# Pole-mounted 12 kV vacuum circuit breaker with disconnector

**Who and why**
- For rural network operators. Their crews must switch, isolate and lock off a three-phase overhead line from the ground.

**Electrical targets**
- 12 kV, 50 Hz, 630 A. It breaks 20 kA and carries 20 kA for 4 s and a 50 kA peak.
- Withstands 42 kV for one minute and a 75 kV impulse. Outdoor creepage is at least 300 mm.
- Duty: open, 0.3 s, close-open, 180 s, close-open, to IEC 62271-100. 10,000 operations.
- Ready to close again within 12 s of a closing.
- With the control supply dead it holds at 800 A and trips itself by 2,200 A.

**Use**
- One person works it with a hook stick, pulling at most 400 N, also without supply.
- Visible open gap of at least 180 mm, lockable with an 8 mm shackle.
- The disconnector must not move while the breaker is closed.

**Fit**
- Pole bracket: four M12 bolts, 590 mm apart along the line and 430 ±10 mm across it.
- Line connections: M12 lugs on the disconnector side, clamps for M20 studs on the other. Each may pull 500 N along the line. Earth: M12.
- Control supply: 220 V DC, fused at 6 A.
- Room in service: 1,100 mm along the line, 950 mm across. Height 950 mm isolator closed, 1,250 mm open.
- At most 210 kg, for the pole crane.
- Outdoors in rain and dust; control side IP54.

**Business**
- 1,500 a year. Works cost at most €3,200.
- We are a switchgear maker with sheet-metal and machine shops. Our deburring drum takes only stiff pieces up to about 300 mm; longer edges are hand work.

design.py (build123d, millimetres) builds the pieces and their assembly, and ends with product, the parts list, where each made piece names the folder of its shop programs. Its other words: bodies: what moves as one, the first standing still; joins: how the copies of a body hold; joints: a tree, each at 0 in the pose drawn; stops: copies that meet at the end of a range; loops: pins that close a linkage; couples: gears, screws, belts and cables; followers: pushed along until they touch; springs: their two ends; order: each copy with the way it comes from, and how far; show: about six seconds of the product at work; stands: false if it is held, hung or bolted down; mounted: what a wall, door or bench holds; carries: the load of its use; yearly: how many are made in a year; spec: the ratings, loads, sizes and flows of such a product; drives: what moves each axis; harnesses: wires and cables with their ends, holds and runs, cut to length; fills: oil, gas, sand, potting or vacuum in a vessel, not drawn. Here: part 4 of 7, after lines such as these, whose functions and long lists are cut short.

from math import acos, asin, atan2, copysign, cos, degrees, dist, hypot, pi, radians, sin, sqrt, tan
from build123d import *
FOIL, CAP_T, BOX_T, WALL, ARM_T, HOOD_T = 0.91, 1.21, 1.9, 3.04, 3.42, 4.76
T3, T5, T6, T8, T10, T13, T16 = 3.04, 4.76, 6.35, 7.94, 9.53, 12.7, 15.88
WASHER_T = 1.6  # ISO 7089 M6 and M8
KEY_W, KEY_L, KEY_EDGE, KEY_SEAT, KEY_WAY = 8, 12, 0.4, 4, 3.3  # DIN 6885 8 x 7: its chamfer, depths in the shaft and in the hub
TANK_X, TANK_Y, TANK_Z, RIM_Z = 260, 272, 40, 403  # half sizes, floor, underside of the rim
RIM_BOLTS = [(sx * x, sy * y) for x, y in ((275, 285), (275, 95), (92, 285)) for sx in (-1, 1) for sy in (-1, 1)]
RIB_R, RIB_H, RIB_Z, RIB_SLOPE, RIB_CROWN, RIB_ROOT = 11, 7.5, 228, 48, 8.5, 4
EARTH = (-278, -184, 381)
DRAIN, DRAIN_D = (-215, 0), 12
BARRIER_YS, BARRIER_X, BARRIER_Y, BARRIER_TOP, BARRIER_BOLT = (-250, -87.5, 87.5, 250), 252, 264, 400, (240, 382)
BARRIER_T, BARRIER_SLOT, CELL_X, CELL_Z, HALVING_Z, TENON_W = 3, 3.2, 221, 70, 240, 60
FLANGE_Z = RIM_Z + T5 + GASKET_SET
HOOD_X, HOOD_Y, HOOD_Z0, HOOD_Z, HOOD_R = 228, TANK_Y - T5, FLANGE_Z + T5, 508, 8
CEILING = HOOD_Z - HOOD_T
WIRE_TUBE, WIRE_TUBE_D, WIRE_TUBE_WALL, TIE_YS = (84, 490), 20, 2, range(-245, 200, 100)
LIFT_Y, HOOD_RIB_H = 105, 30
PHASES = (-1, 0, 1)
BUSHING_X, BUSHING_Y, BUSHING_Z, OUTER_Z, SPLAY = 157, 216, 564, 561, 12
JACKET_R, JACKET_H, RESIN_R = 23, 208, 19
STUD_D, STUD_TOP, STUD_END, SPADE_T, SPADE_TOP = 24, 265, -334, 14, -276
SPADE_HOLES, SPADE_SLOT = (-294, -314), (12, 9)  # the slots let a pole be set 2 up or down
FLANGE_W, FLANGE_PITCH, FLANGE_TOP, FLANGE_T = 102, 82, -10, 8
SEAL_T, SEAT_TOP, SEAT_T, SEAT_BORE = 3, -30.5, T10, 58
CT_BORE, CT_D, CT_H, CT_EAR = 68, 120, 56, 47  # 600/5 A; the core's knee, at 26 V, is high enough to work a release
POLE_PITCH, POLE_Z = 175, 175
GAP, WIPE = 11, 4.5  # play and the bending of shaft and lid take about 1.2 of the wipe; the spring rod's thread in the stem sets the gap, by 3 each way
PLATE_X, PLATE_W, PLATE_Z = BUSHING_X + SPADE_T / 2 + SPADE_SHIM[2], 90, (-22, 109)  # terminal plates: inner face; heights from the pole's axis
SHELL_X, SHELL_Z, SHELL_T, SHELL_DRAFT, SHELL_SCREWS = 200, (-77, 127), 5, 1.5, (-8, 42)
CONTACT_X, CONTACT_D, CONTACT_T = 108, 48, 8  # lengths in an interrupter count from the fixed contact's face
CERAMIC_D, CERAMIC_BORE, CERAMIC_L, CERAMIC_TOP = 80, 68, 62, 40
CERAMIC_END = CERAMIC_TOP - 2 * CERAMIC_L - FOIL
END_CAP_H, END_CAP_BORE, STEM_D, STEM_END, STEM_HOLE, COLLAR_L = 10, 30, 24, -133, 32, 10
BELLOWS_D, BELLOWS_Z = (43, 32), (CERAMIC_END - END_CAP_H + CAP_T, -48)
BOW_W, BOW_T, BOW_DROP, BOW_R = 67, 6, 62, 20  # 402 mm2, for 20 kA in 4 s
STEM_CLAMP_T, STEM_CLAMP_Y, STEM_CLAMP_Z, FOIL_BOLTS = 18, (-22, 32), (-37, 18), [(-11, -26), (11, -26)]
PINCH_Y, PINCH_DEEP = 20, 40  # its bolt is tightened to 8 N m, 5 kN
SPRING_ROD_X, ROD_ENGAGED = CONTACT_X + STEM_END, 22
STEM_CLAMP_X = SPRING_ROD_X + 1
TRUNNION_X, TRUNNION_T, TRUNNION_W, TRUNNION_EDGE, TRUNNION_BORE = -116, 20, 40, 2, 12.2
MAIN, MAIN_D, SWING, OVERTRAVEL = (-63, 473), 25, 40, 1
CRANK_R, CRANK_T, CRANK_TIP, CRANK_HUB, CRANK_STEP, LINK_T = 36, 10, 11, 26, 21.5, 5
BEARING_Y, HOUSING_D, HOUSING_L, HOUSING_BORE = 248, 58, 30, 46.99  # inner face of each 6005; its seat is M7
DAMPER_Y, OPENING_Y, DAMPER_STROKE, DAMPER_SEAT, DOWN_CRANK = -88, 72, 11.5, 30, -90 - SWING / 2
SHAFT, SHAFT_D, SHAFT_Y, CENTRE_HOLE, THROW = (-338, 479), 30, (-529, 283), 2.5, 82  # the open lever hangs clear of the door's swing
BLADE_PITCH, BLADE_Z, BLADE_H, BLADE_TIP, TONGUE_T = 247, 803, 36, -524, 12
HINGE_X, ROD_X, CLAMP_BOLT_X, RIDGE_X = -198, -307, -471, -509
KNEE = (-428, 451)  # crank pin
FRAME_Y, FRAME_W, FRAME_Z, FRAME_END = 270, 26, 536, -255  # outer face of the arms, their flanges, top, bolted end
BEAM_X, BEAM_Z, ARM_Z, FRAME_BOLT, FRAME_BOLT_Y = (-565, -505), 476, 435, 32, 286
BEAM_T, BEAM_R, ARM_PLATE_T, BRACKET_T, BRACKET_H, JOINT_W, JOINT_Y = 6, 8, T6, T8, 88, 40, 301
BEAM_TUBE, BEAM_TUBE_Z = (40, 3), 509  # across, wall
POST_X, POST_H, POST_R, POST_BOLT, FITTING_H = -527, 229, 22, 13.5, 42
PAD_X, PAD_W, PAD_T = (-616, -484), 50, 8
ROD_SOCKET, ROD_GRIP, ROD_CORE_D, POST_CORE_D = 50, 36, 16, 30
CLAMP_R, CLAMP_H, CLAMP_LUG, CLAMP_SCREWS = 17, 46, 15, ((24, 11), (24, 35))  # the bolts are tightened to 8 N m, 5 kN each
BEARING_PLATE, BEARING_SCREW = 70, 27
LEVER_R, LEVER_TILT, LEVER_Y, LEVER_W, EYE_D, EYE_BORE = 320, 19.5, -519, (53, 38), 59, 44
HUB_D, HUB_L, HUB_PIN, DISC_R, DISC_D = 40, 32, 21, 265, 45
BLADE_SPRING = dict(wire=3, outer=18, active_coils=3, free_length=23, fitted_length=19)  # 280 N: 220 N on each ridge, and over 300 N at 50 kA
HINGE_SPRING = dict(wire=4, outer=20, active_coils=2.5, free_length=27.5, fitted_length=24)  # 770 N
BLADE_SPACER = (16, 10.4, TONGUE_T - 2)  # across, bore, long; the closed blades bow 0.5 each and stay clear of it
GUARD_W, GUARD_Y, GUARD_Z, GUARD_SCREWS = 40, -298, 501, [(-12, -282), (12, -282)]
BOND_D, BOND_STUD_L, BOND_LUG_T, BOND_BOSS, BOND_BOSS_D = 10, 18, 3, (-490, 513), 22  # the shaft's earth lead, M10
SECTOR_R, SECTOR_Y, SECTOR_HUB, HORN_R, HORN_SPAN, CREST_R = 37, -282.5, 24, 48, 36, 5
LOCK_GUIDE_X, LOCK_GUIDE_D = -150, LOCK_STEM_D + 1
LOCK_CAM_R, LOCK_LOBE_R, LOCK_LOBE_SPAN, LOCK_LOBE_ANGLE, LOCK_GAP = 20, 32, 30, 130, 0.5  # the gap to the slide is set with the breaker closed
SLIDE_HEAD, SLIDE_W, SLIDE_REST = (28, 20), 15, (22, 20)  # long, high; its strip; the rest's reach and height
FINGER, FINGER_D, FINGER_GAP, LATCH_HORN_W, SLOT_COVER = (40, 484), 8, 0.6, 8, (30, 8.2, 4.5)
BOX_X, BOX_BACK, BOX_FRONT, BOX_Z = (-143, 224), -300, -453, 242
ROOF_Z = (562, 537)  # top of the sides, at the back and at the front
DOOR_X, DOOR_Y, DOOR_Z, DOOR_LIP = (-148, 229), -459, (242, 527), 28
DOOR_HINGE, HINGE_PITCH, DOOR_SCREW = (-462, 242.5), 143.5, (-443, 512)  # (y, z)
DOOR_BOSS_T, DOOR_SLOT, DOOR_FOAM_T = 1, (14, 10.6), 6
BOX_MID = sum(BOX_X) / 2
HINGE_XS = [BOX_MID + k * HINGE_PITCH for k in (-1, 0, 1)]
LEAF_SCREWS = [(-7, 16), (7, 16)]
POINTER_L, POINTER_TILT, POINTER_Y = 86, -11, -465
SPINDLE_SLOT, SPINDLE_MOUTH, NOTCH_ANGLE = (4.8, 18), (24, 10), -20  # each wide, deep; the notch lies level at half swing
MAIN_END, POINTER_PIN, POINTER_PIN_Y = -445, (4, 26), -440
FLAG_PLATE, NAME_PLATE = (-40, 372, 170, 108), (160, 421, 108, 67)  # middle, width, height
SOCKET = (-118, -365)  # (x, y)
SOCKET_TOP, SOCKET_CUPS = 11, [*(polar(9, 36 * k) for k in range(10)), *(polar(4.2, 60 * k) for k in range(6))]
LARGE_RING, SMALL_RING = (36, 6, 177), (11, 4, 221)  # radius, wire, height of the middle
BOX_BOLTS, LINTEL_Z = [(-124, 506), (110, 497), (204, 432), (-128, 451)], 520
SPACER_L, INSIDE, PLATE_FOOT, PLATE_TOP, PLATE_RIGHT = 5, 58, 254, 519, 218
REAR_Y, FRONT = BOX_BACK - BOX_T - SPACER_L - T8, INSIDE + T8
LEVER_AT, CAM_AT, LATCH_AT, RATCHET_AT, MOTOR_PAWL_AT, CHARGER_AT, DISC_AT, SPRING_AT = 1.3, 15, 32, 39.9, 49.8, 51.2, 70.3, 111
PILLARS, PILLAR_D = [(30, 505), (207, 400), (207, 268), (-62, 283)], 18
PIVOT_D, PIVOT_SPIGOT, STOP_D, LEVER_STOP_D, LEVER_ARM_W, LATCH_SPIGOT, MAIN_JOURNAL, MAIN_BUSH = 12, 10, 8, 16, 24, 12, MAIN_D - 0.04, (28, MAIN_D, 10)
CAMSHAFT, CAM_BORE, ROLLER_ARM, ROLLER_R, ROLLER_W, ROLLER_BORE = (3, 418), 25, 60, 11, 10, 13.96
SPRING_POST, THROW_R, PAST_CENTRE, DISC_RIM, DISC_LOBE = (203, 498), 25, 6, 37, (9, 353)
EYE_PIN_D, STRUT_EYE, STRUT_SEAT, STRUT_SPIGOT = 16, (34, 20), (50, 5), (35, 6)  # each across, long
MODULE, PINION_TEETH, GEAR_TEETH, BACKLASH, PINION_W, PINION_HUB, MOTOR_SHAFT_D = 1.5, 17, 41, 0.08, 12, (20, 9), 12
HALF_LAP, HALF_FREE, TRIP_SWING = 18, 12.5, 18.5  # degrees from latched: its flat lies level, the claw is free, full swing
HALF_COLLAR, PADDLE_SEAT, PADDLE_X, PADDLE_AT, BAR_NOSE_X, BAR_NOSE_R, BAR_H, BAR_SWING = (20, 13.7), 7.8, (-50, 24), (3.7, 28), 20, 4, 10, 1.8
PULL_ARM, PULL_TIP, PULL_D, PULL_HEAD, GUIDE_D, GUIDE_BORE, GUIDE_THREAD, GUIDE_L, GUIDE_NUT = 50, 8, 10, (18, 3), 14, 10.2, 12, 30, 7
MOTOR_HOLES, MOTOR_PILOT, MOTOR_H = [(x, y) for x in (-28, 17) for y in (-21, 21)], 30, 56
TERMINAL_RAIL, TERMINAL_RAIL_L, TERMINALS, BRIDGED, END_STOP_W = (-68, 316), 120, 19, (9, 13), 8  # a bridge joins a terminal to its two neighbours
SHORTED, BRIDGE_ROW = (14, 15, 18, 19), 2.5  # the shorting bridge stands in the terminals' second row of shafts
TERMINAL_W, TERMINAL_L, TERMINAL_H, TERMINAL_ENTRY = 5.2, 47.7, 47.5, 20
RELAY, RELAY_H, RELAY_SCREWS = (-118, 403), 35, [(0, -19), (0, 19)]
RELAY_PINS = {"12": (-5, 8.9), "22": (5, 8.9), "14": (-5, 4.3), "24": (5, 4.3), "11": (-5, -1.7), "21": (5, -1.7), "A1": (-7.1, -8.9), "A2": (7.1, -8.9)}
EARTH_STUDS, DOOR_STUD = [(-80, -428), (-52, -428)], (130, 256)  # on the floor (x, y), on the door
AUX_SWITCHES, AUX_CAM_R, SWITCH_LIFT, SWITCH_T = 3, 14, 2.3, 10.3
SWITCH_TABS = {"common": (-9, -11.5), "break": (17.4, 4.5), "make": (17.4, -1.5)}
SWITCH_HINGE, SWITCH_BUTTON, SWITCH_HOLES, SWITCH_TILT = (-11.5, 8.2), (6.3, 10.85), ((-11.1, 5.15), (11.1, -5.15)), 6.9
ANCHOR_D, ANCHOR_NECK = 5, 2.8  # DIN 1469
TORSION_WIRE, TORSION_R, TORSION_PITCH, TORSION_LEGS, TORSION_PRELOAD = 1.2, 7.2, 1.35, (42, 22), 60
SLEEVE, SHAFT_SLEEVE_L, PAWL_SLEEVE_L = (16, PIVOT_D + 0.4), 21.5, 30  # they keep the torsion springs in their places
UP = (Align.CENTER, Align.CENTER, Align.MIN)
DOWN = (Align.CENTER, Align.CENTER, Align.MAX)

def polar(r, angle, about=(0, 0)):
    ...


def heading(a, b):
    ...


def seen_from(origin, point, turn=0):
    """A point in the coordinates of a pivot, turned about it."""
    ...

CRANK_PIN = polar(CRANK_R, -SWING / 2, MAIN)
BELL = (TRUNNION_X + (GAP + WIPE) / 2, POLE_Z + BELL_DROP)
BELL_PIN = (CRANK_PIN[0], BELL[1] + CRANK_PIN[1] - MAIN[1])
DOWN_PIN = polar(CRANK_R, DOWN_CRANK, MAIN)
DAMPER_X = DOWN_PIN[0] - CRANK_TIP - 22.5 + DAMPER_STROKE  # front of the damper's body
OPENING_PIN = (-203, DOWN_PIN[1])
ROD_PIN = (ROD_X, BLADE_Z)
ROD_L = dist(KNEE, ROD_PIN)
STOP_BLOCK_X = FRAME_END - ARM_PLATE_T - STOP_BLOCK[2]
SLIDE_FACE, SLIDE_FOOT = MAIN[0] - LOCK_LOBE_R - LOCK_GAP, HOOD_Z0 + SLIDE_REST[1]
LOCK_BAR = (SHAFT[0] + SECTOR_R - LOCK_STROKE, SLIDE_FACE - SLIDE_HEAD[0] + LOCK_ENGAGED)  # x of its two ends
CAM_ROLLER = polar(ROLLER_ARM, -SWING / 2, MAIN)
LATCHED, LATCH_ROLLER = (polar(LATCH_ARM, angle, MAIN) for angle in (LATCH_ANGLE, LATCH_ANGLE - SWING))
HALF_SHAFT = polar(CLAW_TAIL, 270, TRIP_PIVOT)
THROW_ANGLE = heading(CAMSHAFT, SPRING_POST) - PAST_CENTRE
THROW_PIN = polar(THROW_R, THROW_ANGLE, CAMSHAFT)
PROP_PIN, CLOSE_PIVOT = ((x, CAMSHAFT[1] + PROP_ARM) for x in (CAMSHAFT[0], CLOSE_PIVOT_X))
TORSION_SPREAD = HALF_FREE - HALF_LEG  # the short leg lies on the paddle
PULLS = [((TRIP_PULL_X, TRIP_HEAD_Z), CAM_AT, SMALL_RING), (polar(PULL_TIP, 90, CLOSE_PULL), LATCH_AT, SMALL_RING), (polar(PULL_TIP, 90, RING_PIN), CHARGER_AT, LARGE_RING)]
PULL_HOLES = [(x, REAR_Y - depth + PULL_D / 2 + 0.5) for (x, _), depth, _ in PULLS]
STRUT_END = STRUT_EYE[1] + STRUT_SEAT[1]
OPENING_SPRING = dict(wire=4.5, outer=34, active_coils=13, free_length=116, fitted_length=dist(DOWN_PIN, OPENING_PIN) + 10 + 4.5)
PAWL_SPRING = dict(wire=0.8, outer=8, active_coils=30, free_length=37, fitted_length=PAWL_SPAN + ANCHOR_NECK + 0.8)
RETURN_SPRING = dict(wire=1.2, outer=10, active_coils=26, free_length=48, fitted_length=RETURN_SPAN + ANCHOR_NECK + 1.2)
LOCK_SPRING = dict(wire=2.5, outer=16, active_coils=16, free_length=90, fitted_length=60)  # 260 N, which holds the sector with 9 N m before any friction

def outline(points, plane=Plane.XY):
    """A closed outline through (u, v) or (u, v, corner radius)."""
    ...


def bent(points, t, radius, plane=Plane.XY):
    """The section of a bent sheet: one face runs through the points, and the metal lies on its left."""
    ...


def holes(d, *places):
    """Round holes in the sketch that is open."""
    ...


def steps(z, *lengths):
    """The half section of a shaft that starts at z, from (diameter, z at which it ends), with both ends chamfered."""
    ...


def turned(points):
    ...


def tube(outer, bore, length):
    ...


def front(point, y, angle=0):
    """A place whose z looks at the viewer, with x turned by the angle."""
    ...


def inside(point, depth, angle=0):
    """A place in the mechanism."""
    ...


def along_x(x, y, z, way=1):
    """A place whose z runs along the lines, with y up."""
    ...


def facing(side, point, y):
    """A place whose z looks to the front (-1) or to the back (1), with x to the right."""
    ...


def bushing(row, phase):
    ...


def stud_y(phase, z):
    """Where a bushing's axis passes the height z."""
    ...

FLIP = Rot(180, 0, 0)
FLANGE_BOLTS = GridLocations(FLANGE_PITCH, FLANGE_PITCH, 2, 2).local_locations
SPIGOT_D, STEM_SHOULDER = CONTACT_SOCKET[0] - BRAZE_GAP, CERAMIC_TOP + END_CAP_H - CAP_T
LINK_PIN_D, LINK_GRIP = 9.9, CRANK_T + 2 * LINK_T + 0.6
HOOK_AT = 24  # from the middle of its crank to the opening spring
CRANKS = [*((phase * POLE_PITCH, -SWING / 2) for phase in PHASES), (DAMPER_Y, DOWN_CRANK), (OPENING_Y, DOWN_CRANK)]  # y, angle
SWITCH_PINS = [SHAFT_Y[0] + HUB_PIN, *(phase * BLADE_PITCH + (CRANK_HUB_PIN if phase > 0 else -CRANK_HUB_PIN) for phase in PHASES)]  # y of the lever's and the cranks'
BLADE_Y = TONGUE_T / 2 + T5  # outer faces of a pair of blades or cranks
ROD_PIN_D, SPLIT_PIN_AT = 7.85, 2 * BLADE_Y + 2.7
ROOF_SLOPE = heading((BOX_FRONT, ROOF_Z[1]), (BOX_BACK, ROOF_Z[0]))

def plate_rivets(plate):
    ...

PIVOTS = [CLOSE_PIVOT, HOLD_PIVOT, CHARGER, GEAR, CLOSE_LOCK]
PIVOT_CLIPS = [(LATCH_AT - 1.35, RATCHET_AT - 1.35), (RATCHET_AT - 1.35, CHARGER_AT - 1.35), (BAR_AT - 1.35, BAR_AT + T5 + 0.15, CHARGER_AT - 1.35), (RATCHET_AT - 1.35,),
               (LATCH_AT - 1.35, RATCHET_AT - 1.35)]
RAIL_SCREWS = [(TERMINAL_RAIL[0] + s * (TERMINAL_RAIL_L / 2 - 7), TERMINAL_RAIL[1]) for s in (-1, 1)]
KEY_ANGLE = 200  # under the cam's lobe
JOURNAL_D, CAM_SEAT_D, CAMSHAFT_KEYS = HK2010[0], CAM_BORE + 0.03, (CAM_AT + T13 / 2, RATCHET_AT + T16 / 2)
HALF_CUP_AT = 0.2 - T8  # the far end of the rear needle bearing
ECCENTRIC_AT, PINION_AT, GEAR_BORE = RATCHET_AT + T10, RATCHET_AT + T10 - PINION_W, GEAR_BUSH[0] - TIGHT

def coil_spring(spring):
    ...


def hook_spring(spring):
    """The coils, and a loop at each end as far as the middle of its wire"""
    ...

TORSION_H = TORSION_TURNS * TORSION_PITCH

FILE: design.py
TORSION_TIPS = [(TORSION_LEGS[0], TORSION_R, 0), (*polar(TORSION_LEGS[1], TORSION_SPREAD, polar(TORSION_R, TORSION_SPREAD - 90)), -TORSION_H)]


def make_torsion_spring():
    """The long leg lies along x, and the coils run down from z = 0; they are drawn as a ring"""
    with BuildPart() as spring:
        with Locations((0, 0, -TORSION_H - TORSION_PITCH / 2)):
            add(tube(2 * TORSION_R + TORSION_PITCH, 2 * TORSION_R - TORSION_PITCH, TORSION_H + TORSION_PITCH))
        for tip, angle, leg in zip(TORSION_TIPS, (0, TORSION_SPREAD), TORSION_LEGS):
            with BuildSketch(Plane(tip, z_dir=polar(-1, angle))):
                Circle(TORSION_WIRE / 2)
            extrude(amount=leg)
    return spring.part


def make_shaft_sleeve():
    return tube(*SLEEVE, SHAFT_SLEEVE_L)


def make_pawl_sleeve():
    return tube(*SLEEVE, PAWL_SLEEVE_L)

def make_pawl_spring():
    return hook_spring(PAWL_SPRING)


def make_return_spring():
    return hook_spring(RETURN_SPRING)


def make_hinge_spring():
    return coil_spring(HINGE_SPRING)


def make_blade_spring():
    return coil_spring(BLADE_SPRING)


def make_interlock_spring():
    return coil_spring(LOCK_SPRING)


# Bought parts

HEXAGONS = {4: (7, 2.8, 3.2), 6: (10, 4, 5.2), 8: (13, 5.3, 6.8), 10: (16, 6.4, 8.4), 12: (18, 7.5, 10.8), 14: (21, 8.8, GUIDE_NUT), 20: (30, 12.5, 10), 28: (34, 0, 5)}  # across flats, head, nut
CONICAL, SERRATED_T = {8: 2, 12: 3}, 0.8  # thickness of the conical washers, and of the serrated ones


def hexagon(flats, height):
    """A chamfered hexagon from z = 0, in the part that is open."""
    with BuildSketch() as flat:
        RegularPolygon(flats / 2, 6, major_radius=False)
    extrude(flat.sketch, height)
    r, edge = flats / 2 - 0.1, 0.06 * flats
    revolve(outline([(0, 0), (r, 0), (0.6 * flats, edge), (0.6 * flats, height - edge), (r, height), (0, height)], Plane.XZ), Axis.Z, mode=Mode.INTERSECT)


def make_bolt(d, length):
    with BuildPart() as bolt:
        hexagon(*HEXAGONS[d][:2])
        Cylinder(d / 2, length, align=DOWN)
    return bolt.part


def make_nut(d, collar=0, thin=False):
    flats, height = HEXAGONS[d][0], d / 2 if thin else HEXAGONS[d][2]
    with BuildPart() as nut:
        hexagon(flats, height)
        if collar:
            Cylinder(0.46 * flats, height + collar, align=UP)  # round the nylon insert
        Hole(d / 2)
    return nut.part


def make_washer(d):
    return tube(2 * d, *{6: (6.4, WASHER_T), 8: (8.4, WASHER_T), 10: (10.5, 2), 12: (13, 2.5)}[d])


def make_conical_washer(d):
    """DIN 6796, pressed flat by its bolt."""
    return tube(*{8: (18, 8.4, CONICAL[8]), 12: (29, 13, CONICAL[12])}[d])


def make_serrated_washer():
    """DIN 6798 A for M8, pressed flat; its teeth bite through the paint."""
    with BuildPart() as washer:
        add(tube(15, 8.4, SERRATED_T))
        with PolarLocations(7.5, 14):
            Box(4, 0.4, SERRATED_T, align=UP, mode=Mode.SUBTRACT)
    return washer.part


def make_breather():
    """It lets the tank breathe and drain through a sintered filter."""
    with BuildPart() as plug:
        hexagon(17, 8)
        Cylinder(DRAIN_D / 2, 9, align=DOWN)
        with Locations((0, 0, 3)):
            Cylinder(3, 12, align=DOWN, mode=Mode.SUBTRACT)
        with Locations((0, 0, 8)):
            Hole(5, 2)
    return plug.part


def make_dome_nut():
    with BuildPart() as nut:
        hexagon(10, 4.8)
        revolve(outline([(0, 4), (4.75, 4), (4.75, 12, 4.5), (0, 12)], Plane.XZ), Axis.Z)
        Hole(3, 7.2)
    return nut.part


def make_pan_screw(d, length):
    head, height = {3: (5.6, 2.4), 4: (8, 3.1)}[d]
    with BuildPart() as screw:
        revolve(outline([(0, -length), (d / 2, -length), (d / 2, 0), (head / 2, 0), (head / 2, height, 0.6 * height), (0, height)], Plane.XZ), Axis.Z)
        with Locations(Pos(0, 0, height), Pos(0, 0, height) * Rot(0, 0, 90)):
            Box(d, d / 5, height, mode=Mode.SUBTRACT)
    return screw.part


def socket_screw(profile, top, key):
    with BuildPart() as screw:
        revolve(outline(profile, Plane.XZ), Axis.Z)
        with BuildSketch(Plane.XY.offset(top)):
            RegularPolygon(key / 2, 6, major_radius=False)
        extrude(amount=-0.55 * key, mode=Mode.SUBTRACT)
    return screw.part


def make_button_screw(d, length):
    head, height, key = {6: (10.5, 3.3, 4), 8: (14, 4.4, 5)}[d]
    return socket_screw([(0, -length), (d / 2, -length), (d / 2, 0), (head / 2, 0), (head / 2, 1), (0.6 * key, height), (0, height)], height, key)


def make_cap_screw(length):
    """ISO 4762 M6."""
    return socket_screw([(0, -length), (3, -length), (3, 0), (5, 0), (5, 6, 0.5), (0, 6)], 6, 5)


def make_set_screw():
    return socket_screw([(0, -8), (2, -8), (2, 0), (0, 0)], 0, 2)


def make_rivet():
    grip = FOIL + BOX_T
    return turned([(0, 1.8), (2.6, 1.8, 1.7), (2.6, 0), (1.5, 0), (1.5, -grip), (2.6, -grip), (2.6, -grip - 1.8, 1.7), (0, -grip - 1.8)])


def make_dowel(d, length):
    with BuildPart() as dowel:
        revolve(steps(0, (d, length)), Axis.Z)
    return dowel.part


def make_anchor_pin(length):
    """The neck for the spring's loop is at z = 0."""
    with BuildPart() as pin:
        revolve(steps(3 - length, (ANCHOR_D, -0.8), (ANCHOR_NECK, 0.8), (ANCHOR_D, 3)), Axis.Z)
    return pin.part


def make_roll_pin(d, length):
    with BuildPart() as pin:
        revolve(steps(-length / 2, (d, length / 2)), Axis.Z)
        Hole(0.31 * d)
        with Locations((0, -d / 2)):
            Box(0.12 * d, d, length, mode=Mode.SUBTRACT)
    return pin.part


def make_split_pin():
    """As fitted through a pin of 8, with its legs bent apart."""
    half = [(0.7, 5), (0.7, -4.2), (4.6, -8.1), (4.1, -8.6)]
    with BuildPart() as pin:
        with BuildSketch(Plane.XZ):
            add(outline([*((-x, z) for x, z in half), (0, -4.5), *half[::-1]]))
            with Locations((0, 6)):
                Circle(1.75)
            holes(1.8, (0, 6))
        extrude(amount=0.65, both=True)
    return pin.part


def make_key():
    with BuildPart() as key:
        with BuildSketch():
            SlotOverall(KEY_L, KEY_W)
        extrude(amount=7)
        chamfer(key.edges().filter_by(Plane.XY), KEY_EDGE)
    return key.part


def make_clip(groove, outer, t, mouth):
    with BuildPart() as clip:
        with BuildSketch():
            Circle(outer / 2)
            holes(groove, (0, 0))
            Rectangle(outer, mouth, align=(Align.MIN, Align.CENTER), mode=Mode.SUBTRACT)
        extrude(amount=t)
    return clip.part


CIRCLIPS = {16: (1, 15.2, 2.2, 3.7, 3.4, 1.7, 3.3), 20: (1.2, 19, 2.6, 4, 4, 2, 3.6), 25: (1.2, 23.9, 3, 4.4, 4, 2, 4.2)}


def make_circlip(d):
    t, groove, back, ear, wide, hole, gap = CIRCLIPS[d]
    r, across = groove / 2, (gap + wide) / 2
    with BuildPart() as ring:
        with BuildSketch():
            with Locations((0, 0.2 * back)):
                Circle(r + 0.8 * back)
            Rectangle(gap + 2 * wide, d, align=(Align.CENTER, Align.MAX))
            Circle(r + ear, mode=Mode.INTERSECT)
            Rectangle(gap, d, align=(Align.CENTER, Align.MAX), mode=Mode.SUBTRACT)
            holes(groove, (0, 0))
            holes(hole, *[polar(r + ear - hole, -degrees(acos(s * across / (r + ear - hole)))) for s in (-1, 1)])
        extrude(amount=t)
    return ring.part


def make_weld_stud(length):
    return turned([(0, 0), (3.75, 0), (3.75, 1), (3, 1), (3, length), (0, length)])


def make_wire_seal():
    r, plug = WIRE_TUBE_D / 2, WIRE_TUBE_D / 2 - WIRE_TUBE_WALL + 0.5
    return turned([(5.4, -10), (plug, -10), (plug, 0), (r, 0), (r, 2.5, 1), (5.4, 2.5)])


def make_needle_cup(bore, outer, width):
    lip, race = bore / 2 + 0.5, outer / 2 - 0.5
    return turned([(lip, 0), (outer / 2, 0, 0.6), (outer / 2, width, 0.6), (lip, width), (lip, width - 0.7), (race, width - 0.7), (race, 0.7), (lip, 0.7)])


def make_needle_cage(bore, outer, width):
    return turned([(bore / 2, 1), (outer / 2 - 0.55, 1), (outer / 2 - 0.55, width - 1), (bore / 2, width - 1)])


def make_shaft_seal():
    return turned([(14, 0), (23.5, 0), (23.5, 7), (21, 7), (21, 2), (15.5, 2), (15.5, 6.5), (14, 6.5), (12.5, 5.2), (12.5, 4.8), (14, 2)])


def make_shaft_grommet():
    return turned([(12.5, -2.5), (18, -2.5), (18, 0), (15, 0), (15, BOX_T), (18, BOX_T), (18, BOX_T + 2.5), (12.5, BOX_T + 2.5)])


def make_damper_body():
    return turned([(3.25, 0), (8.5, 0), (8.5, -3), (10, -3), (10, -71), (8.5, -71), (8.5, -79), (0, -79), (0, -27), (3.25, -27)])


def make_damper_rod():
    with BuildPart() as rod:
        revolve(steps(-12.6, (6.3, 15.5), (15, 22.5)), Axis.Z)
    return rod.part


def make_motor_case():
    """The mounting face is at z = 0, the shaft points to -z and the motor lies at -x."""
    with BuildPart() as case:
        with BuildSketch():
            with Locations((-10.5, 0)):
                RectangleRounded(75, 60, 10)
        extrude(amount=MOTOR_H)
        Cylinder(MOTOR_PILOT / 2 - 0.03, 3, align=DOWN)
        with Locations(Location((-48, 0, 29), (0, -90, 0))):
            Cylinder(26, 100, align=UP)
            Cylinder(10, 105, align=UP)
        Hole(6.05, 30)
        with Locations(*MOTOR_HOLES):
            Hole(3.3)
    return case.part


def make_motor_shaft():
    with BuildPart() as shaft:
        revolve(steps(PINION_AT - PINION_HUB[1] - FRONT, (MOTOR_SHAFT_D, 29.8)), Axis.Z)
        with Locations(Location((0, 0, PINION_AT - PINION_HUB[1] / 2 - FRONT), (0, 90, 0))):
            Hole(2)
    return shaft.part


def make_microswitch_body():
    with BuildPart() as body:
        with BuildSketch():
            RectangleRounded(27.8, 15.9, 1)
            holes(3.1, *SWITCH_HOLES)
        extrude(amount=SWITCH_T)
        with Locations(*[(*SWITCH_HINGE, z) for z in (1.2, SWITCH_T - 1.2)]):
            Box(3, 2.4, 2.4)
        with Locations((*SWITCH_HINGE, SWITCH_T / 2)):
            Cylinder(0.8, SWITCH_T - 2, mode=Mode.SUBTRACT)
        with Locations(Location((*SWITCH_BUTTON, SWITCH_T / 2), (90, 0, 0))):
            Cylinder(2, 8.9, align=UP, mode=Mode.SUBTRACT)
        for name, tab in SWITCH_TABS.items():
            with Locations((*tab, SWITCH_T / 2)):
                Box(9, 0.5, 4.8, rotation=(0, 0, 90 * (name == "common")))
    return body.part


def make_microswitch_lever():
    with BuildPart() as lever:
        with Locations(Location((*SWITCH_HINGE, SWITCH_T / 2), (0, 0, SWITCH_TILT))):
            Cylinder(0.7, SWITCH_T - 2.2)
            with Locations((12.5, 0.65)):
                Box(25, 0.5, 4.4)
            with Locations((25, 2.1, 1.95), (25, 2.1, -1.95)):
                Box(3, 3.4, 0.5)
            with Locations((25, 3.6)):
                Cylinder(2.4, 3.2)
                Cylinder(0.8, 5)
        with Locations(Location((*SWITCH_BUTTON, SWITCH_T / 2), (90, 0, 0))):
            Cylinder(1.5, 4, align=UP)
    return lever.part


def make_terminal_rail():
    """DIN rail 35 x 7.5."""
    with BuildPart() as rail:
        extrude(bent([(-17.5, 6.5), (-13.5, 6.5), (-13.5, 0), (13.5, 0), (13.5, 6.5), (17.5, 6.5)], 1, 0.8, Plane.YZ), TERMINAL_RAIL_L / 2, both=True)
        with Locations(*[seen_from(TERMINAL_RAIL, p) for p in RAIL_SCREWS]):
            Hole(2.65)
    return rail.part


def make_rail_block(width, height):
    """A terminal or end stop with a DIN foot; z = 0 is the back of the rail."""
    end = TERMINAL_L / 2
    half = [(17.6, 7.5), (17.6, 6.4), (16, 6.4), (16, 2), (end, 2), (end, height - 10.5), (16.7, height - 10.5), (16.7, height)]
    with BuildPart() as block:
        extrude(outline([*half, *((-y, z) for y, z in half[::-1])], Plane.YZ), width / 2, both=True)
        with Locations((0, -11, height), (0, 11, height)):
            Hole(2, 14)  # down to the screws
    return block.part


def make_rail_terminal():
    with BuildPart() as terminal:
        add(make_rail_block(TERMINAL_W, TERMINAL_H))
        with Locations(*[(0, s * TERMINAL_L / 2, TERMINAL_ENTRY) for s in (-1, 1)]):
            Box(4.2, 24, 6, mode=Mode.SUBTRACT)
        with Locations(*[(0, s * BRIDGE_ROW, TERMINAL_H) for s in (-1, 1)]):
            Hole(1.5, 18)  # for the bridges
    return terminal.part


def make_terminal_bridge(*poles):
    """It has a sprung tongue at each of these terminals, which count from the origin."""
    with BuildPart() as bridge:
        with Locations(((poles[0] + poles[-1]) * TERMINAL_W / 2, 0)):
            Box((poles[-1] - poles[0] + 1) * TERMINAL_W - 1, 4, 4, align=UP)
        with Locations(*[(k * TERMINAL_W, 0) for k in poles]):
            Cylinder(1.51, 17, align=DOWN)
    return bridge.part


def make_relay():
    """It stands on the flange of its cover; the pins are those of the 8-blade pattern."""
    with BuildPart() as relay:
        with BuildSketch():
            RectangleRounded(21.5, 44, 4)
            holes(3.5, *RELAY_SCREWS)
        extrude(amount=2)
        with BuildSketch():
            RectangleRounded(21.5, 28, 1)
        extrude(amount=RELAY_H)
        with Locations(*[(*pin, RELAY_H) for pin in RELAY_PINS.values()]):
            Box(5, 0.5, 6.4, align=UP)
    return relay.part


def make_socket():
    """Control socket with its cap screwed on; the floor's underside is at z = 0."""
    with BuildPart() as socket:
        revolve(outline([(0, -27), (19, -27, 6), (19, -6), (17, -6), (17, -3), (19, -3), (19, 0), (14, 0), (14, 8), (0, 8)], Plane.XZ), Axis.Z)
        with Locations(*SOCKET_CUPS):
            Cylinder(1.4, SOCKET_TOP, align=UP)
    return socket.part


def make_box_leaf():
    """The hinge's axis is x; this leaf, with the pin, lies under the floor."""
    with BuildPart() as leaf:
        extrude(outline([(0, -2.5), (22, -2.5), (22, BOX_Z - DOOR_HINGE[1]), (9, BOX_Z - DOOR_HINGE[1]), (8, -1), (0, -1)], Plane.YZ), 12, both=True)
        Cylinder(2.7, 24, rotation=(0, 90, 0))
        Box(12.4, 8, 8, mode=Mode.SUBTRACT)
        Cylinder(1.45, 24, rotation=(0, 90, 0))
        with Locations(*LEAF_SCREWS):
            Hole(1.7)
    return leaf.part


def make_door_leaf():
    face = DOOR_Y - DOOR_HINGE[0]
    with BuildPart() as leaf:
        extrude(outline([(face - 1.5, 3.2), (face, 3.2), (face, 13), (face - 1.5, 13)], Plane.YZ), 12, both=True)
        with BuildSketch(Plane.YZ):
            Circle(2.7)
            add(outline([(face - 1.5, 0), (face, 0), (face, 4), (face - 1.5, 4)]))
            holes(3, (0, 0))
        extrude(amount=6, both=True)
    return leaf.part


# Where the copies stand

def toward(a, b, y):
    """A place at a whose z runs to b."""
    way = radians(heading(a, b))
    return Location(Plane((a[0], y, a[1]), (sin(way), 0, -cos(way)), (cos(way), 0, sin(way))))


def hooked(spring, a, b, y):
    return toward(a, b, y) * Pos(0, 0, (dist(a, b) - spring["fitted_length"]) / 2)


def on(places, *offsets):
    """Each offset on each place; a number is a step along the place's z."""
    return [place * (offset if isinstance(offset, Location) else Pos(0, 0, offset)) for place in places for offset in offsets]


def under(z, x=0, y=0):
    return Pos(x, y, z) * FLIP


SIDES, ACROSS = (-1, 1), Rot(90, 0, 0)
POLE_YS, BLADE_YS = ([phase * pitch for phase in PHASES] for pitch in (POLE_PITCH, BLADE_PITCH))
BUSHINGS = [bushing(row, phase) for row in SIDES for phase in PHASES]
CTS = [Pos(BUSHING_X, stud_y(phase, CEILING - CT_H / 2), CEILING - CT_H) for phase in PHASES]
BOTTLES = [along_x(CONTACT_X, y, POLE_Z) for y in POLE_YS]
SHELLS = [Pos(0, y) * Rot(0, 0, turn) * front((0, POLE_Z), 0) for y in POLE_YS for turn in (0, 180)]
SHELL_SEATS = on(SHELLS, *[Pos(s * (PLATE_X + T13 / 2), z, PLATE_W / 2 + SHELL_T) for s in SIDES for z in SHELL_SCREWS])
TERMINAL_SEATS = [along_x(s * (PLATE_X + T13), y, POLE_Z, s) for y in POLE_YS for s in (1, -1)]
SPADE_SEATS = [bushing(row, phase) * along_x(-row * SPADE_T / 2, 0, z, -row) for row in SIDES for phase in PHASES for z in SPADE_HOLES]
STEM_ENDS = [along_x(SPRING_ROD_X, y, POLE_Z, -1) for y in POLE_YS]
STEM_CLAMPS = [along_x(STEM_CLAMP_X, y, POLE_Z) for y in POLE_YS]
PINCH_SEATS = on(STEM_CLAMPS, Location((PINCH_Y, STEM_CLAMP_Z[1], STEM_CLAMP_T / 2), (-90, 0, 0)))
FOIL_SEATS = on(STEM_CLAMPS, *[under(-BOW_T, *p) for p in FOIL_BOLTS])
LINK_PINS = [front(pin, y + LINK_GRIP / 2) for y in POLE_YS for pin in (BELL_PIN, CRANK_PIN)]
BARRIER_SEATS = [facing(-side, (s * BARRIER_BOLT[0], BARRIER_BOLT[1]), y - side * BARRIER_T / 2) * Rot(0, 0, 90 * s)
                 for y in BARRIER_YS for side in [1 if y > 0 else -1] for s in SIDES]
POSTS = [Pos(POST_X, y, FRAME_Z) for y in BLADE_YS]
RODS = [toward(KNEE, ROD_PIN, y) for y in BLADE_YS]
ROD_PINS = [front(pin, y + BLADE_Y, 40) for y in BLADE_YS for pin in (KNEE, ROD_PIN)]
BLADE_SEATS = [front((x, BLADE_Z), y - BLADE_Y) for y in BLADE_YS for x in (HINGE_X, CLAMP_BOLT_X)]
BLADE_WASHERS = [seat * Pos(0, 0, spring["fitted_length"]) for seat, spring in zip(BLADE_SEATS, [HINGE_SPRING, BLADE_SPRING] * len(PHASES))]
CLAMP_SEATS = on(BUSHINGS[:3], *[front((x, JACKET_H + z), -CLAMP_LUG) for x, z in CLAMP_SCREWS])
FRAME_SEATS = [along_x(FRAME_END - ARM_PLATE_T, side * FRAME_BOLT_Y, SHAFT[1] + s * FRAME_BOLT, -1) for side in SIDES for s in SIDES]
SHAFT_ENDS = [facing(side, SHAFT, side * FRAME_Y) for side in SIDES]
MAIN_ENDS = [facing(side, MAIN, side * BEARING_Y) for side in SIDES]
CRANK_SEATS = [front(MAIN, y, angle) for y, angle in CRANKS]
LOCK_CAM_SEAT = front(MAIN, -FRAME_BOLT_Y, LOCK_LOBE_ANGLE)
LEVER_SEAT = front(SHAFT, SHAFT_Y[0], LEVER_TILT)
CRANK_HUBS = [front(SHAFT, y, LEVER_TILT) * Rot(0, 180 * (y > 0), 0) for y in BLADE_YS]  # the outer ones have their pins inboard
BOND_SEATS = [facing(1, p, SHAFT_Y[1]) for p in (SHAFT, BOND_BOSS)]
DAMPER = along_x(DAMPER_X, DAMPER_Y, DOWN_PIN[1])
ROLLERS = [inside(p, LEVER_AT + T13) for p in (CAM_ROLLER, LATCH_ROLLER)]
GUIDES = [Pos(x, y, BOX_Z) for x, y in PULL_HOLES]
PULL_EYES = [Location((x, y, z + radius), (0, 0, turn)) for (x, y), (_, _, (radius, _, z)), turn in zip(PULL_HOLES, PULLS, (0, 0, 90))]
HINGES = [Pos(x, *DOOR_HINGE) for x in HINGE_XS]
STRUT_ENDS = [toward(a, b, REAR_Y - SPRING_AT) for a, b in ((THROW_PIN, SPRING_POST), (SPRING_POST, THROW_PIN))]
CAM_BEARINGS = [inside(CAMSHAFT, -0.2) * FLIP, inside(CAMSHAFT, INSIDE + 0.2)]
SMALL_BEARINGS = [*on(ROLLERS, 0.4), inside(HALF_SHAFT, HALF_CUP_AT), inside(HALF_SHAFT, INSIDE - HALF_CUP_AT) * FLIP]
HALF = inside(HALF_SHAFT, 0, HALF_FREE)
PADDLE = HALF * Location((0, -PADDLE_SEAT, 0), (90, 0, 0))
STUDS = [*(Pos(x, y, BOX_Z + BOX_T) for x, y in EARTH_STUDS), facing(1, DOOR_STUD, DOOR_Y + BOX_T)]
RAIL = inside(TERMINAL_RAIL, FRONT)
RAIL_SEATS = on([RAIL], *GridLocations(TERMINAL_W, 0, TERMINALS, 1))

PLACES = {
    "Tank floor": [Pos(0, 0, TANK_Z)],
    "Drain boss": [Pos(*DRAIN, TANK_Z - T10)],
    "Breather": [under(TANK_Z - T10, *DRAIN)],
    "Tank end": [Rot(0, 0, turn) * front((0, RIB_Z), -TANK_Y) for turn in (0, 180)],
    "Tank side": [along_x(s * TANK_X, 0, RIB_Z, s) for s in SIDES],
    "Tank rim": [Pos(0, 0, RIM_Z)],
    "Base rail": [Rot(0, 0, turn) * Pos(TANK_X, 0) for turn in (180, 0)],
    "Earth tab": [front(EARTH[::2], EARTH[1], 180)],
    "Earth bolt": [facing(1, EARTH[::2], EARTH[1])],
    "Barrier tab": on(BARRIER_SEATS, -BARRIER_T - T6),
    "Phase barrier": [front((0, 0), y) for y in BARRIER_YS],
    "Side barrier": [along_x(s * CELL_X, 0, 0, s) for s in SIDES],
    "Floor barrier": [Pos(0, 0, CELL_Z)],
    "Barrier washer": BARRIER_SEATS,
    "Barrier bolt": on(BARRIER_SEATS, WASHER_T),
    "Lid gasket": [Pos(0, 0, RIM_Z + T5)],
    "Gasket stop": [Pos(x, y, RIM_Z + T5) for x, y in RIM_BOLTS],
    "Rim bolt": [Pos(x, y, HOOD_Z0) for x, y in RIM_BOLTS],
    "Rim washer": [under(RIM_Z, x, y) for x, y in RIM_BOLTS],
    "Rim nut": [under(RIM_Z - WASHER_T, x, y) for x, y in RIM_BOLTS],
    "Lid flange": [Pos(0, 0, FLANGE_Z)],
    "Hood": [Pos(0, 0, HOOD_Z)],
    "Lid front plate": [front((0, 0), -HOOD_Y)],
    "Lid rear plate": [front((0, 0), TANK_Y)],
    "Bearing housing": on(MAIN_ENDS, TANK_Y - BEARING_Y),
    "Collar": [Pos(row * BUSHING_X, 0, HOOD_Z) for row in SIDES],
    "Slant collar": [bushing(row, phase) * Location((0, 0, SEAT_TOP - SEAT_T), (0, 0, 90 + 90 * phase)) for row in SIDES for phase in SIDES],
    "Bushing seat": on(BUSHINGS, SEAT_TOP - SEAT_T),
    "Box boss": [front(p, -TANK_Y) for p in BOX_BOLTS],
    "Wire tube": [front(WIRE_TUBE, -HOOD_Y)],
    "Tie bridge": [along_x(WIRE_TUBE[0], y, CEILING) * Rot(0, 0, 180) for y in TIE_YS],
    "Lifting lug": [front((0, HOOD_Z), s * LIFT_Y + T8 / 2) for s in SIDES],
    "Frame bracket": [along_x(FRAME_END + BRACKET_T / 2, s * FRAME_BOLT_Y, SHAFT[1], -s) for s in SIDES],
    "Interlock guide": [along_x(LOCK_GUIDE_X, -FRAME_BOLT_Y, SHAFT[1]) * Rot(0, 0, 90)],
    "Slide rest": [along_x(FINGER[0] + T10 / 2, -TANK_Y, HOOD_Z0, -1)],
    "Damper block": [DAMPER * Location((0, 0, -DAMPER_SEAT), (0, 0, 180))],
    "Damper rib": [front((0, 0), DAMPER_Y + T6 / 2)],
    "Hood rib": [Location((-T6 / 2, 0, CEILING - HOOD_RIB_H / 2), (0, 90, 0))],
    "Spring lug": [front(OPENING_PIN, OPENING_Y + CRANK_T / 2, -90)],
    "CT stud": on(CTS, *[under(CT_H, s * CT_EAR, s * CT_EAR) for s in SIDES]),
    "Bushing stud": BUSHINGS,
    "Bushing body": BUSHINGS,
    "Bushing flange": BUSHINGS,
    "Bushing jacket": BUSHINGS,
    "Bushing seal": on(BUSHINGS, SEAT_TOP),
    "Bushing washer": on(on(BUSHINGS, FLANGE_TOP), *FLANGE_BOLTS),
    "Bushing bolt": on(on(BUSHINGS, FLANGE_TOP + WASHER_T), *FLANGE_BOLTS),
    "Red cap": on(BUSHINGS[3:4], STUD_TOP),
    "Green cap": on(BUSHINGS[4:5], STUD_TOP),
    "Yellow cap": on(BUSHINGS[5:], STUD_TOP),
    "CT core": CTS,
    "CT winding": CTS,
    "CT body": CTS,
    "CT washer": on(CTS, *[under(0, s * CT_EAR, s * CT_EAR) for s in SIDES]),
    "CT nut": on(CTS, *[under(-WASHER_T, s * CT_EAR, s * CT_EAR) for s in SIDES]),
    "Ceramic tube": on(BOTTLES, CERAMIC_TOP - CERAMIC_L, CERAMIC_END),
    "End cap": on(BOTTLES, CERAMIC_TOP, under(CERAMIC_END)),
    "End shield": on(BOTTLES, CERAMIC_TOP, under(CERAMIC_END)),
    "Vapour shield": BOTTLES,
    "Shield ring": on(BOTTLES, CERAMIC_END + CERAMIC_L),
    "Bellows shield": on(BOTTLES, BELLOWS_Z[1]),
    "Bellows": on(BOTTLES, BELLOWS_Z[0]),
    "Contact": BOTTLES,
    "Moving contact": on(BOTTLES, under(-GAP)),
    "Fixed stem": BOTTLES,
    "Getter": on(BOTTLES, under(STEM_SHOULDER - COLLAR_L)),
    "Moving stem": BOTTLES,
    "Guide bush": on(BOTTLES, CERAMIC_END - END_CAP_H),
    "Terminal plate": [along_x(x, y, POLE_Z) for y in POLE_YS for x in (PLATE_X, -PLATE_X - T13)],
    "Terminal washer": TERMINAL_SEATS,
    "Terminal bolt": on(TERMINAL_SEATS[::2], CONICAL[12]),
    "Link bolt": on(TERMINAL_SEATS[1::2], CONICAL[12]),
    "Terminal nut": [along_x(BOW_T - PLATE_X, y, POLE_Z) for y in POLE_YS],
    "Spade shim": [bushing(row, phase) * along_x(row * SPADE_T / 2, 0, sum(SPADE_HOLES) / 2, row) for row in SIDES for phase in PHASES],
    "Spade washer": SPADE_SEATS,
    "Spade bolt": on(SPADE_SEATS, CONICAL[8]),
    "Stem clamp": STEM_CLAMPS,
    "Pinch washer": PINCH_SEATS,
    "Pinch bolt": on(PINCH_SEATS, CONICAL[8]),
    "Foil link": [front((STEM_CLAMP_X, POLE_Z), y) for y in POLE_YS],
    "Foil washer": FOIL_SEATS,
    "Foil bolt": on(FOIL_SEATS, CONICAL[8]),
    "Spring rod": [along_x(SPRING_ROD_X, y, POLE_Z) for y in POLE_YS],
    "Stem washer": STEM_ENDS,
    "Stem nut": on(STEM_ENDS, CONICAL[12]),
    "Contact spring": [along_x(TRUNNION_X + TRUNNION_T / 2, y, POLE_Z) for y in POLE_YS],
    "Trunnion": [front((TRUNNION_X, POLE_Z), y) for y in POLE_YS],
    "Wipe nut": [along_x(TRUNNION_X - TRUNNION_T / 2, y, POLE_Z, -1) for y in POLE_YS],
    "Bell crank": [front(BELL, y, heading(BELL, BELL_PIN)) for y in POLE_YS],
    "Bell pin": [front(BELL, y) for y in POLE_YS],
    "Pole shell": SHELLS,
    "Shell washer": SHELL_SEATS,
    "Shell bolt": on(SHELL_SEATS, WASHER_T),
    "Drive link": [facing(s, CRANK_PIN, y + s * (CRANK_T / 2 + 0.15)) * Rot(0, 0, 90 + 90 * s) for y in POLE_YS for s in SIDES],
    "Link pin": LINK_PINS,
    "Link clip": on(LINK_PINS, LINK_GRIP + 0.02),
    "Main shaft": [front(MAIN, 0)],
    "Crank": CRANK_SEATS,
    "Hub pin": on([*CRANK_SEATS, LOCK_CAM_SEAT, *(front(SHAFT, y, LEVER_TILT) for y in SWITCH_PINS)], ACROSS),
    "Bearing outer ring": MAIN_ENDS,
    "Bearing inner ring": MAIN_ENDS,
    "Main circlip": on(MAIN_ENDS, 12.05),
    "Shaft seal": on(MAIN_ENDS, under(TANK_Y - BEARING_Y - 1.5)),
    "Hook pin": [facing(1, pin, OPENING_Y) for pin in (DOWN_PIN, OPENING_PIN)],
    "Opening spring": [hooked(OPENING_SPRING, DOWN_PIN, OPENING_PIN, OPENING_Y + HOOK_AT)],
    "Damper body": [DAMPER],
    "Damper rod": on([DAMPER], -DAMPER_STROKE),
    "Damper nut": on([DAMPER], under(-DAMPER_SEAT)),
    "Cross beam": [front((BEAM_X[1], FRAME_Z), 0, 180)],
    "Beam tube": [front((BEAM_X[1] + BEAM_TUBE[0] / 2, BEAM_TUBE_Z), 0)],
    "Front arm": [front(SHAFT, -FRAME_Y)],
    "Rear arm": [front(SHAFT, FRAME_Y)],
    "Arm plate": [along_x(FRAME_END - ARM_PLATE_T / 2, s * FRAME_BOLT_Y, SHAFT[1], -s) for s in SIDES],
    "Gusset": [front((BEAM_X[1] - BEAM_T, FRAME_Z - BEAM_T), s * (FRAME_Y + FRAME_W - 7) + ARM_T / 2) for s in SIDES],
    "Stop block": [along_x(STOP_BLOCK_X, -FRAME_BOLT_Y, SHAFT[1])],
    "Bar bush": [along_x(STOP_BLOCK_X, -FRAME_BOLT_Y, SHAFT[1])],
    "Bond boss": [facing(1, BOND_BOSS, FRAME_Y)],
    "Bond washer": on(BOND_SEATS, BOND_LUG_T),
    "Bond nut": on(BOND_SEATS[:1], BOND_LUG_T + 2),
    "Bond bolt": on(BOND_SEATS[1:], BOND_LUG_T + 2),
    "Sector guard": [Pos(SHAFT[0], 0)],

    "Guard screw": [Pos(SHAFT[0] + x, y, FRAME_Z) for x, y in GUARD_SCREWS],
    "Frame bolt": on(FRAME_SEATS, SERRATED_T),
    "Serrated washer": on(FRAME_SEATS, 0, under(-ARM_PLATE_T - BRACKET_T)),
    "Frame nut": on(FRAME_SEATS, under(-ARM_PLATE_T - BRACKET_T - SERRATED_T)),
    "Bearing plate": SHAFT_ENDS,
    "Shaft bush": on(SHAFT_ENDS, T6),
    "Bearing screw": on(on(SHAFT_ENDS, T6), *GridLocations(2 * BEARING_SCREW, 2 * BEARING_SCREW - 8, 2, 2)),
    "Bearing nut": on(on(SHAFT_ENDS, under(-ARM_T)), *GridLocations(2 * BEARING_SCREW, 2 * BEARING_SCREW - 8, 2, 2)),
    "Thrust ring": on(SHAFT_ENDS[:1], under(-ARM_T)),
    "Switch shaft": [front(SHAFT, 0)],
    "Crank hub": CRANK_HUBS,
    "Switch crank": [front(SHAFT, y + face, heading(SHAFT, KNEE)) for y in BLADE_YS for face in (-TONGUE_T / 2, BLADE_Y)],
    "Lock sector": [front(SHAFT, SECTOR_Y)],
    "Key": on([inside(CAMSHAFT, depth, KEY_ANGLE) * Pos(CAM_BORE / 2, 0) for depth in CAMSHAFT_KEYS], Location((-KEY_SEAT, 0, 0), (0, 90, 0))),
    "Lever": [front(SHAFT, LEVER_Y, LEVER_TILT)],
    "Lever hub": [LEVER_SEAT],
    "Red disc": [front(SHAFT, LEVER_Y - T5, LEVER_TILT) * Pos(-DISC_R, 0)],
    "Green disc": [front(SHAFT, LEVER_Y - T5, LEVER_TILT) * Pos(DISC_R, 0)],
    "Post core": on(POSTS, 20),
    "Post fitting": on(POSTS, 0, under(POST_H)),
    "Post jacket": POSTS,
    "Post washer": on(POSTS, *[under(-BEAM_T, 0, s * POST_BOLT) for s in SIDES]),
    "Post bolt": on(POSTS, *[under(-BEAM_T - WASHER_T, 0, s * POST_BOLT) for s in SIDES]),
    "Fixed contact": on(POSTS, POST_H),
    "Pad bolt": on(POSTS, *[Pos(0, s * POST_BOLT, POST_H + PAD_T) for s in SIDES]),
    "Front hinge clamp": on(BUSHINGS[:1], JACKET_H),
    "Middle hinge clamp": on(BUSHINGS[1:2], JACKET_H),
    "Rear hinge clamp": on(BUSHINGS[2:3], JACKET_H),
    "Clamp washer": CLAMP_SEATS,
    "Clamp bolt": on(CLAMP_SEATS, CONICAL[8]),
    "Clamp nut": on(CLAMP_SEATS, under(-2 * CLAMP_LUG)),
    "Blade": [facing(s, (HINGE_X, BLADE_Z), y + s * TONGUE_T / 2) for y in BLADE_YS for s in SIDES],
    "Blade spacer": [front((CLAMP_BOLT_X, BLADE_Z), y + BLADE_SPACER[2] / 2) for y in BLADE_YS],
    "Hinge spring": BLADE_SEATS[::2],
    "Blade spring": BLADE_SEATS[1::2],
    "Blade washer": BLADE_WASHERS,
    "Hinge bolt": on(BLADE_WASHERS[::2], 2),
    "Hinge nut": on(BLADE_SEATS[::2], under(-2 * BLADE_Y)),
    "Blade bolt": on(BLADE_SEATS[1::2], under(-2 * BLADE_Y)),
    "Blade nut": on(BLADE_WASHERS[1::2], 2),
    "Rod core": on(RODS, ROD_SOCKET),
    "Rod eye": on(RODS, 0, under(ROD_L)),
    "Rod jacket": RODS,
    "Rod pin": ROD_PINS,
    "Rod washer": on(ROD_PINS, 2 * BLADE_Y),
    "Split pin": on(ROD_PINS, Location((0, 0, SPLIT_PIN_AT), (0, 90, 90))),
    "Interlock bar": [along_x(LOCK_BAR[0], -FRAME_BOLT_Y, SHAFT[1])],
    "Interlock spring": [along_x(LOCK_GUIDE_X, -FRAME_BOLT_Y, SHAFT[1], -1)],
    "Interlock nut": [along_x(SLIDE_FACE - SLIDE_HEAD[0], -FRAME_BOLT_Y, SHAFT[1], -1)],
    "Interlock slide": [front((0, 0), -FRAME_BOLT_Y)],
    "Interlock finger": [front(FINGER, T16 / 2 - FRAME_BOLT_Y)],
    "Slot cover": [front(FINGER, BOX_BACK - BOX_T - 0.2)],
    "Interlock cam": [LOCK_CAM_SEAT],
    "Box shell": [Pos(0, BOX_BACK, BOX_Z)],
    "Box floor": [Pos(0, 0, BOX_Z)],
    "Box roof": [Location((BOX_MID, BOX_BACK, ROOF_Z[0]), (ROOF_SLOPE, 0, 0))],
    "Lintel": [front((BOX_MID, LINTEL_Z), BOX_FRONT + BOX_T)],
    "Door boss": [along_x(x, *DOOR_SCREW, s) for x, s in zip(BOX_X, SIDES)],
    "Door screw": [along_x(x + s * DOOR_BOSS_T, *DOOR_SCREW, s) for x, s in zip(BOX_X, SIDES)],
    "Shaft grommet": [front(MAIN, BOX_BACK)],
    "Door": [Pos(0, DOOR_Y)],
    "Door gasket": [front((BOX_MID, sum(DOOR_Z) / 2), DOOR_Y + BOX_T + DOOR_FOAM_T)],
    "Box leaf": HINGES,
    "Door leaf": HINGES,
    "Leaf screw": on(HINGES, *[under(-2.5, *p) for p in LEAF_SCREWS]),
    "Position plate": [front(FLAG_PLATE, DOOR_Y)],
    "Rating plate": [front(NAME_PLATE, DOOR_Y)],
    "Rivet": [front(p, DOOR_Y - FOIL) for p in plate_rivets(FLAG_PLATE) + plate_rivets(NAME_PLATE)],
    "Pointer boss": [front(MAIN, DOOR_Y)],
    "Pointer pin": [front(MAIN, POINTER_PIN_Y, NOTCH_ANGLE) * Location((POINTER_PIN[1] / 2 - 7, 0, 0), (0, 90, 90))],
    "Pointer spindle": [front(MAIN, POINTER_Y)],
    "Pointer": [front(MAIN, POINTER_Y, POINTER_TILT)],
    "Dome nut": [front(MAIN, POINTER_Y - BOX_T)],
    "Socket": [Pos(*SOCKET, BOX_Z)],
    "Socket nut": [Pos(*SOCKET, BOX_Z + BOX_T)],
    "Rod guide": GUIDES,
    "Guide nut": on(GUIDES, BOX_T),
    "Trip rod": PULL_EYES[:1],
    "Trip rod spring": on(GUIDES[:1], BOX_T + GUIDE_NUT),
    "Closing rod": PULL_EYES[1:2],
    "Charging rod": PULL_EYES[2:],
    "Small ring": on(PULL_EYES[:2], front((0, 0.75 - SMALL_RING[0]), 0)),
    "Large ring": on(PULL_EYES[2:], front((0, -LARGE_RING[0]), 0)),
    "Plate spacer": [front(p, BOX_BACK - BOX_T) for p in BOX_BOLTS],
    "Box bolt": [inside(p, 0) for p in BOX_BOLTS],
    "Rear plate": [inside((0, 0), -T8)],
    "Main bush": [inside(MAIN, 1 - MAIN_BUSH[2])],
    "Front plate": [inside((0, 0), INSIDE)],
    "Pillar": [inside(p, 0) for p in PILLARS],
    "Pillar screw": [*(inside(p, -T8) * FLIP for p in PILLARS), *(inside(p, FRONT) for p in PILLARS)],
    "Spring post": [inside(SPRING_POST, 0)],
    "Pivot shaft": [inside(p, 0) for p in PIVOTS],
    "Pivot clip": [inside(p, depth + 0.02) for p, depths in zip(PIVOTS, PIVOT_CLIPS) for depth in depths],
    "Camshaft cup": CAM_BEARINGS,
    "Camshaft cage": CAM_BEARINGS,
    "Camshaft shim": [inside(CAMSHAFT, 0), inside(CAMSHAFT, INSIDE) * FLIP],
    "Camshaft": [inside(CAMSHAFT, 0)],
    "Closing cam": [inside(CAMSHAFT, CAM_AT)],
    "Ratchet wheel": [inside(CAMSHAFT, RATCHET_AT)],
    "Latch pin": [inside(PROP_PIN, LATCH_AT - 0.4)],
    "Prop roller": [inside(PROP_PIN, LATCH_AT - 0.2)],
    "Crank disc": [inside(CAMSHAFT, DISC_AT)],
    "Disc pin": [inside(CAMSHAFT, DISC_AT + T13 / 2, THROW_ANGLE) * ACROSS],
    "Crank pin": [inside(THROW_PIN, DISC_AT)],
    "Closing spring": on(STRUT_ENDS[:1], STRUT_END),
    "Strut eye": on(STRUT_ENDS, Rot(-90, 0, 0) * Pos(0, 0, -T16 / 2)),
    "Strut seat": on(STRUT_ENDS, STRUT_EYE[1]),
    "Strut rod": on(STRUT_ENDS[:1], STRUT_END + STRUT_SPIGOT[1]),
    "Strut tube": on(STRUT_ENDS[1:], STRUT_END + STRUT_SPIGOT[1]),
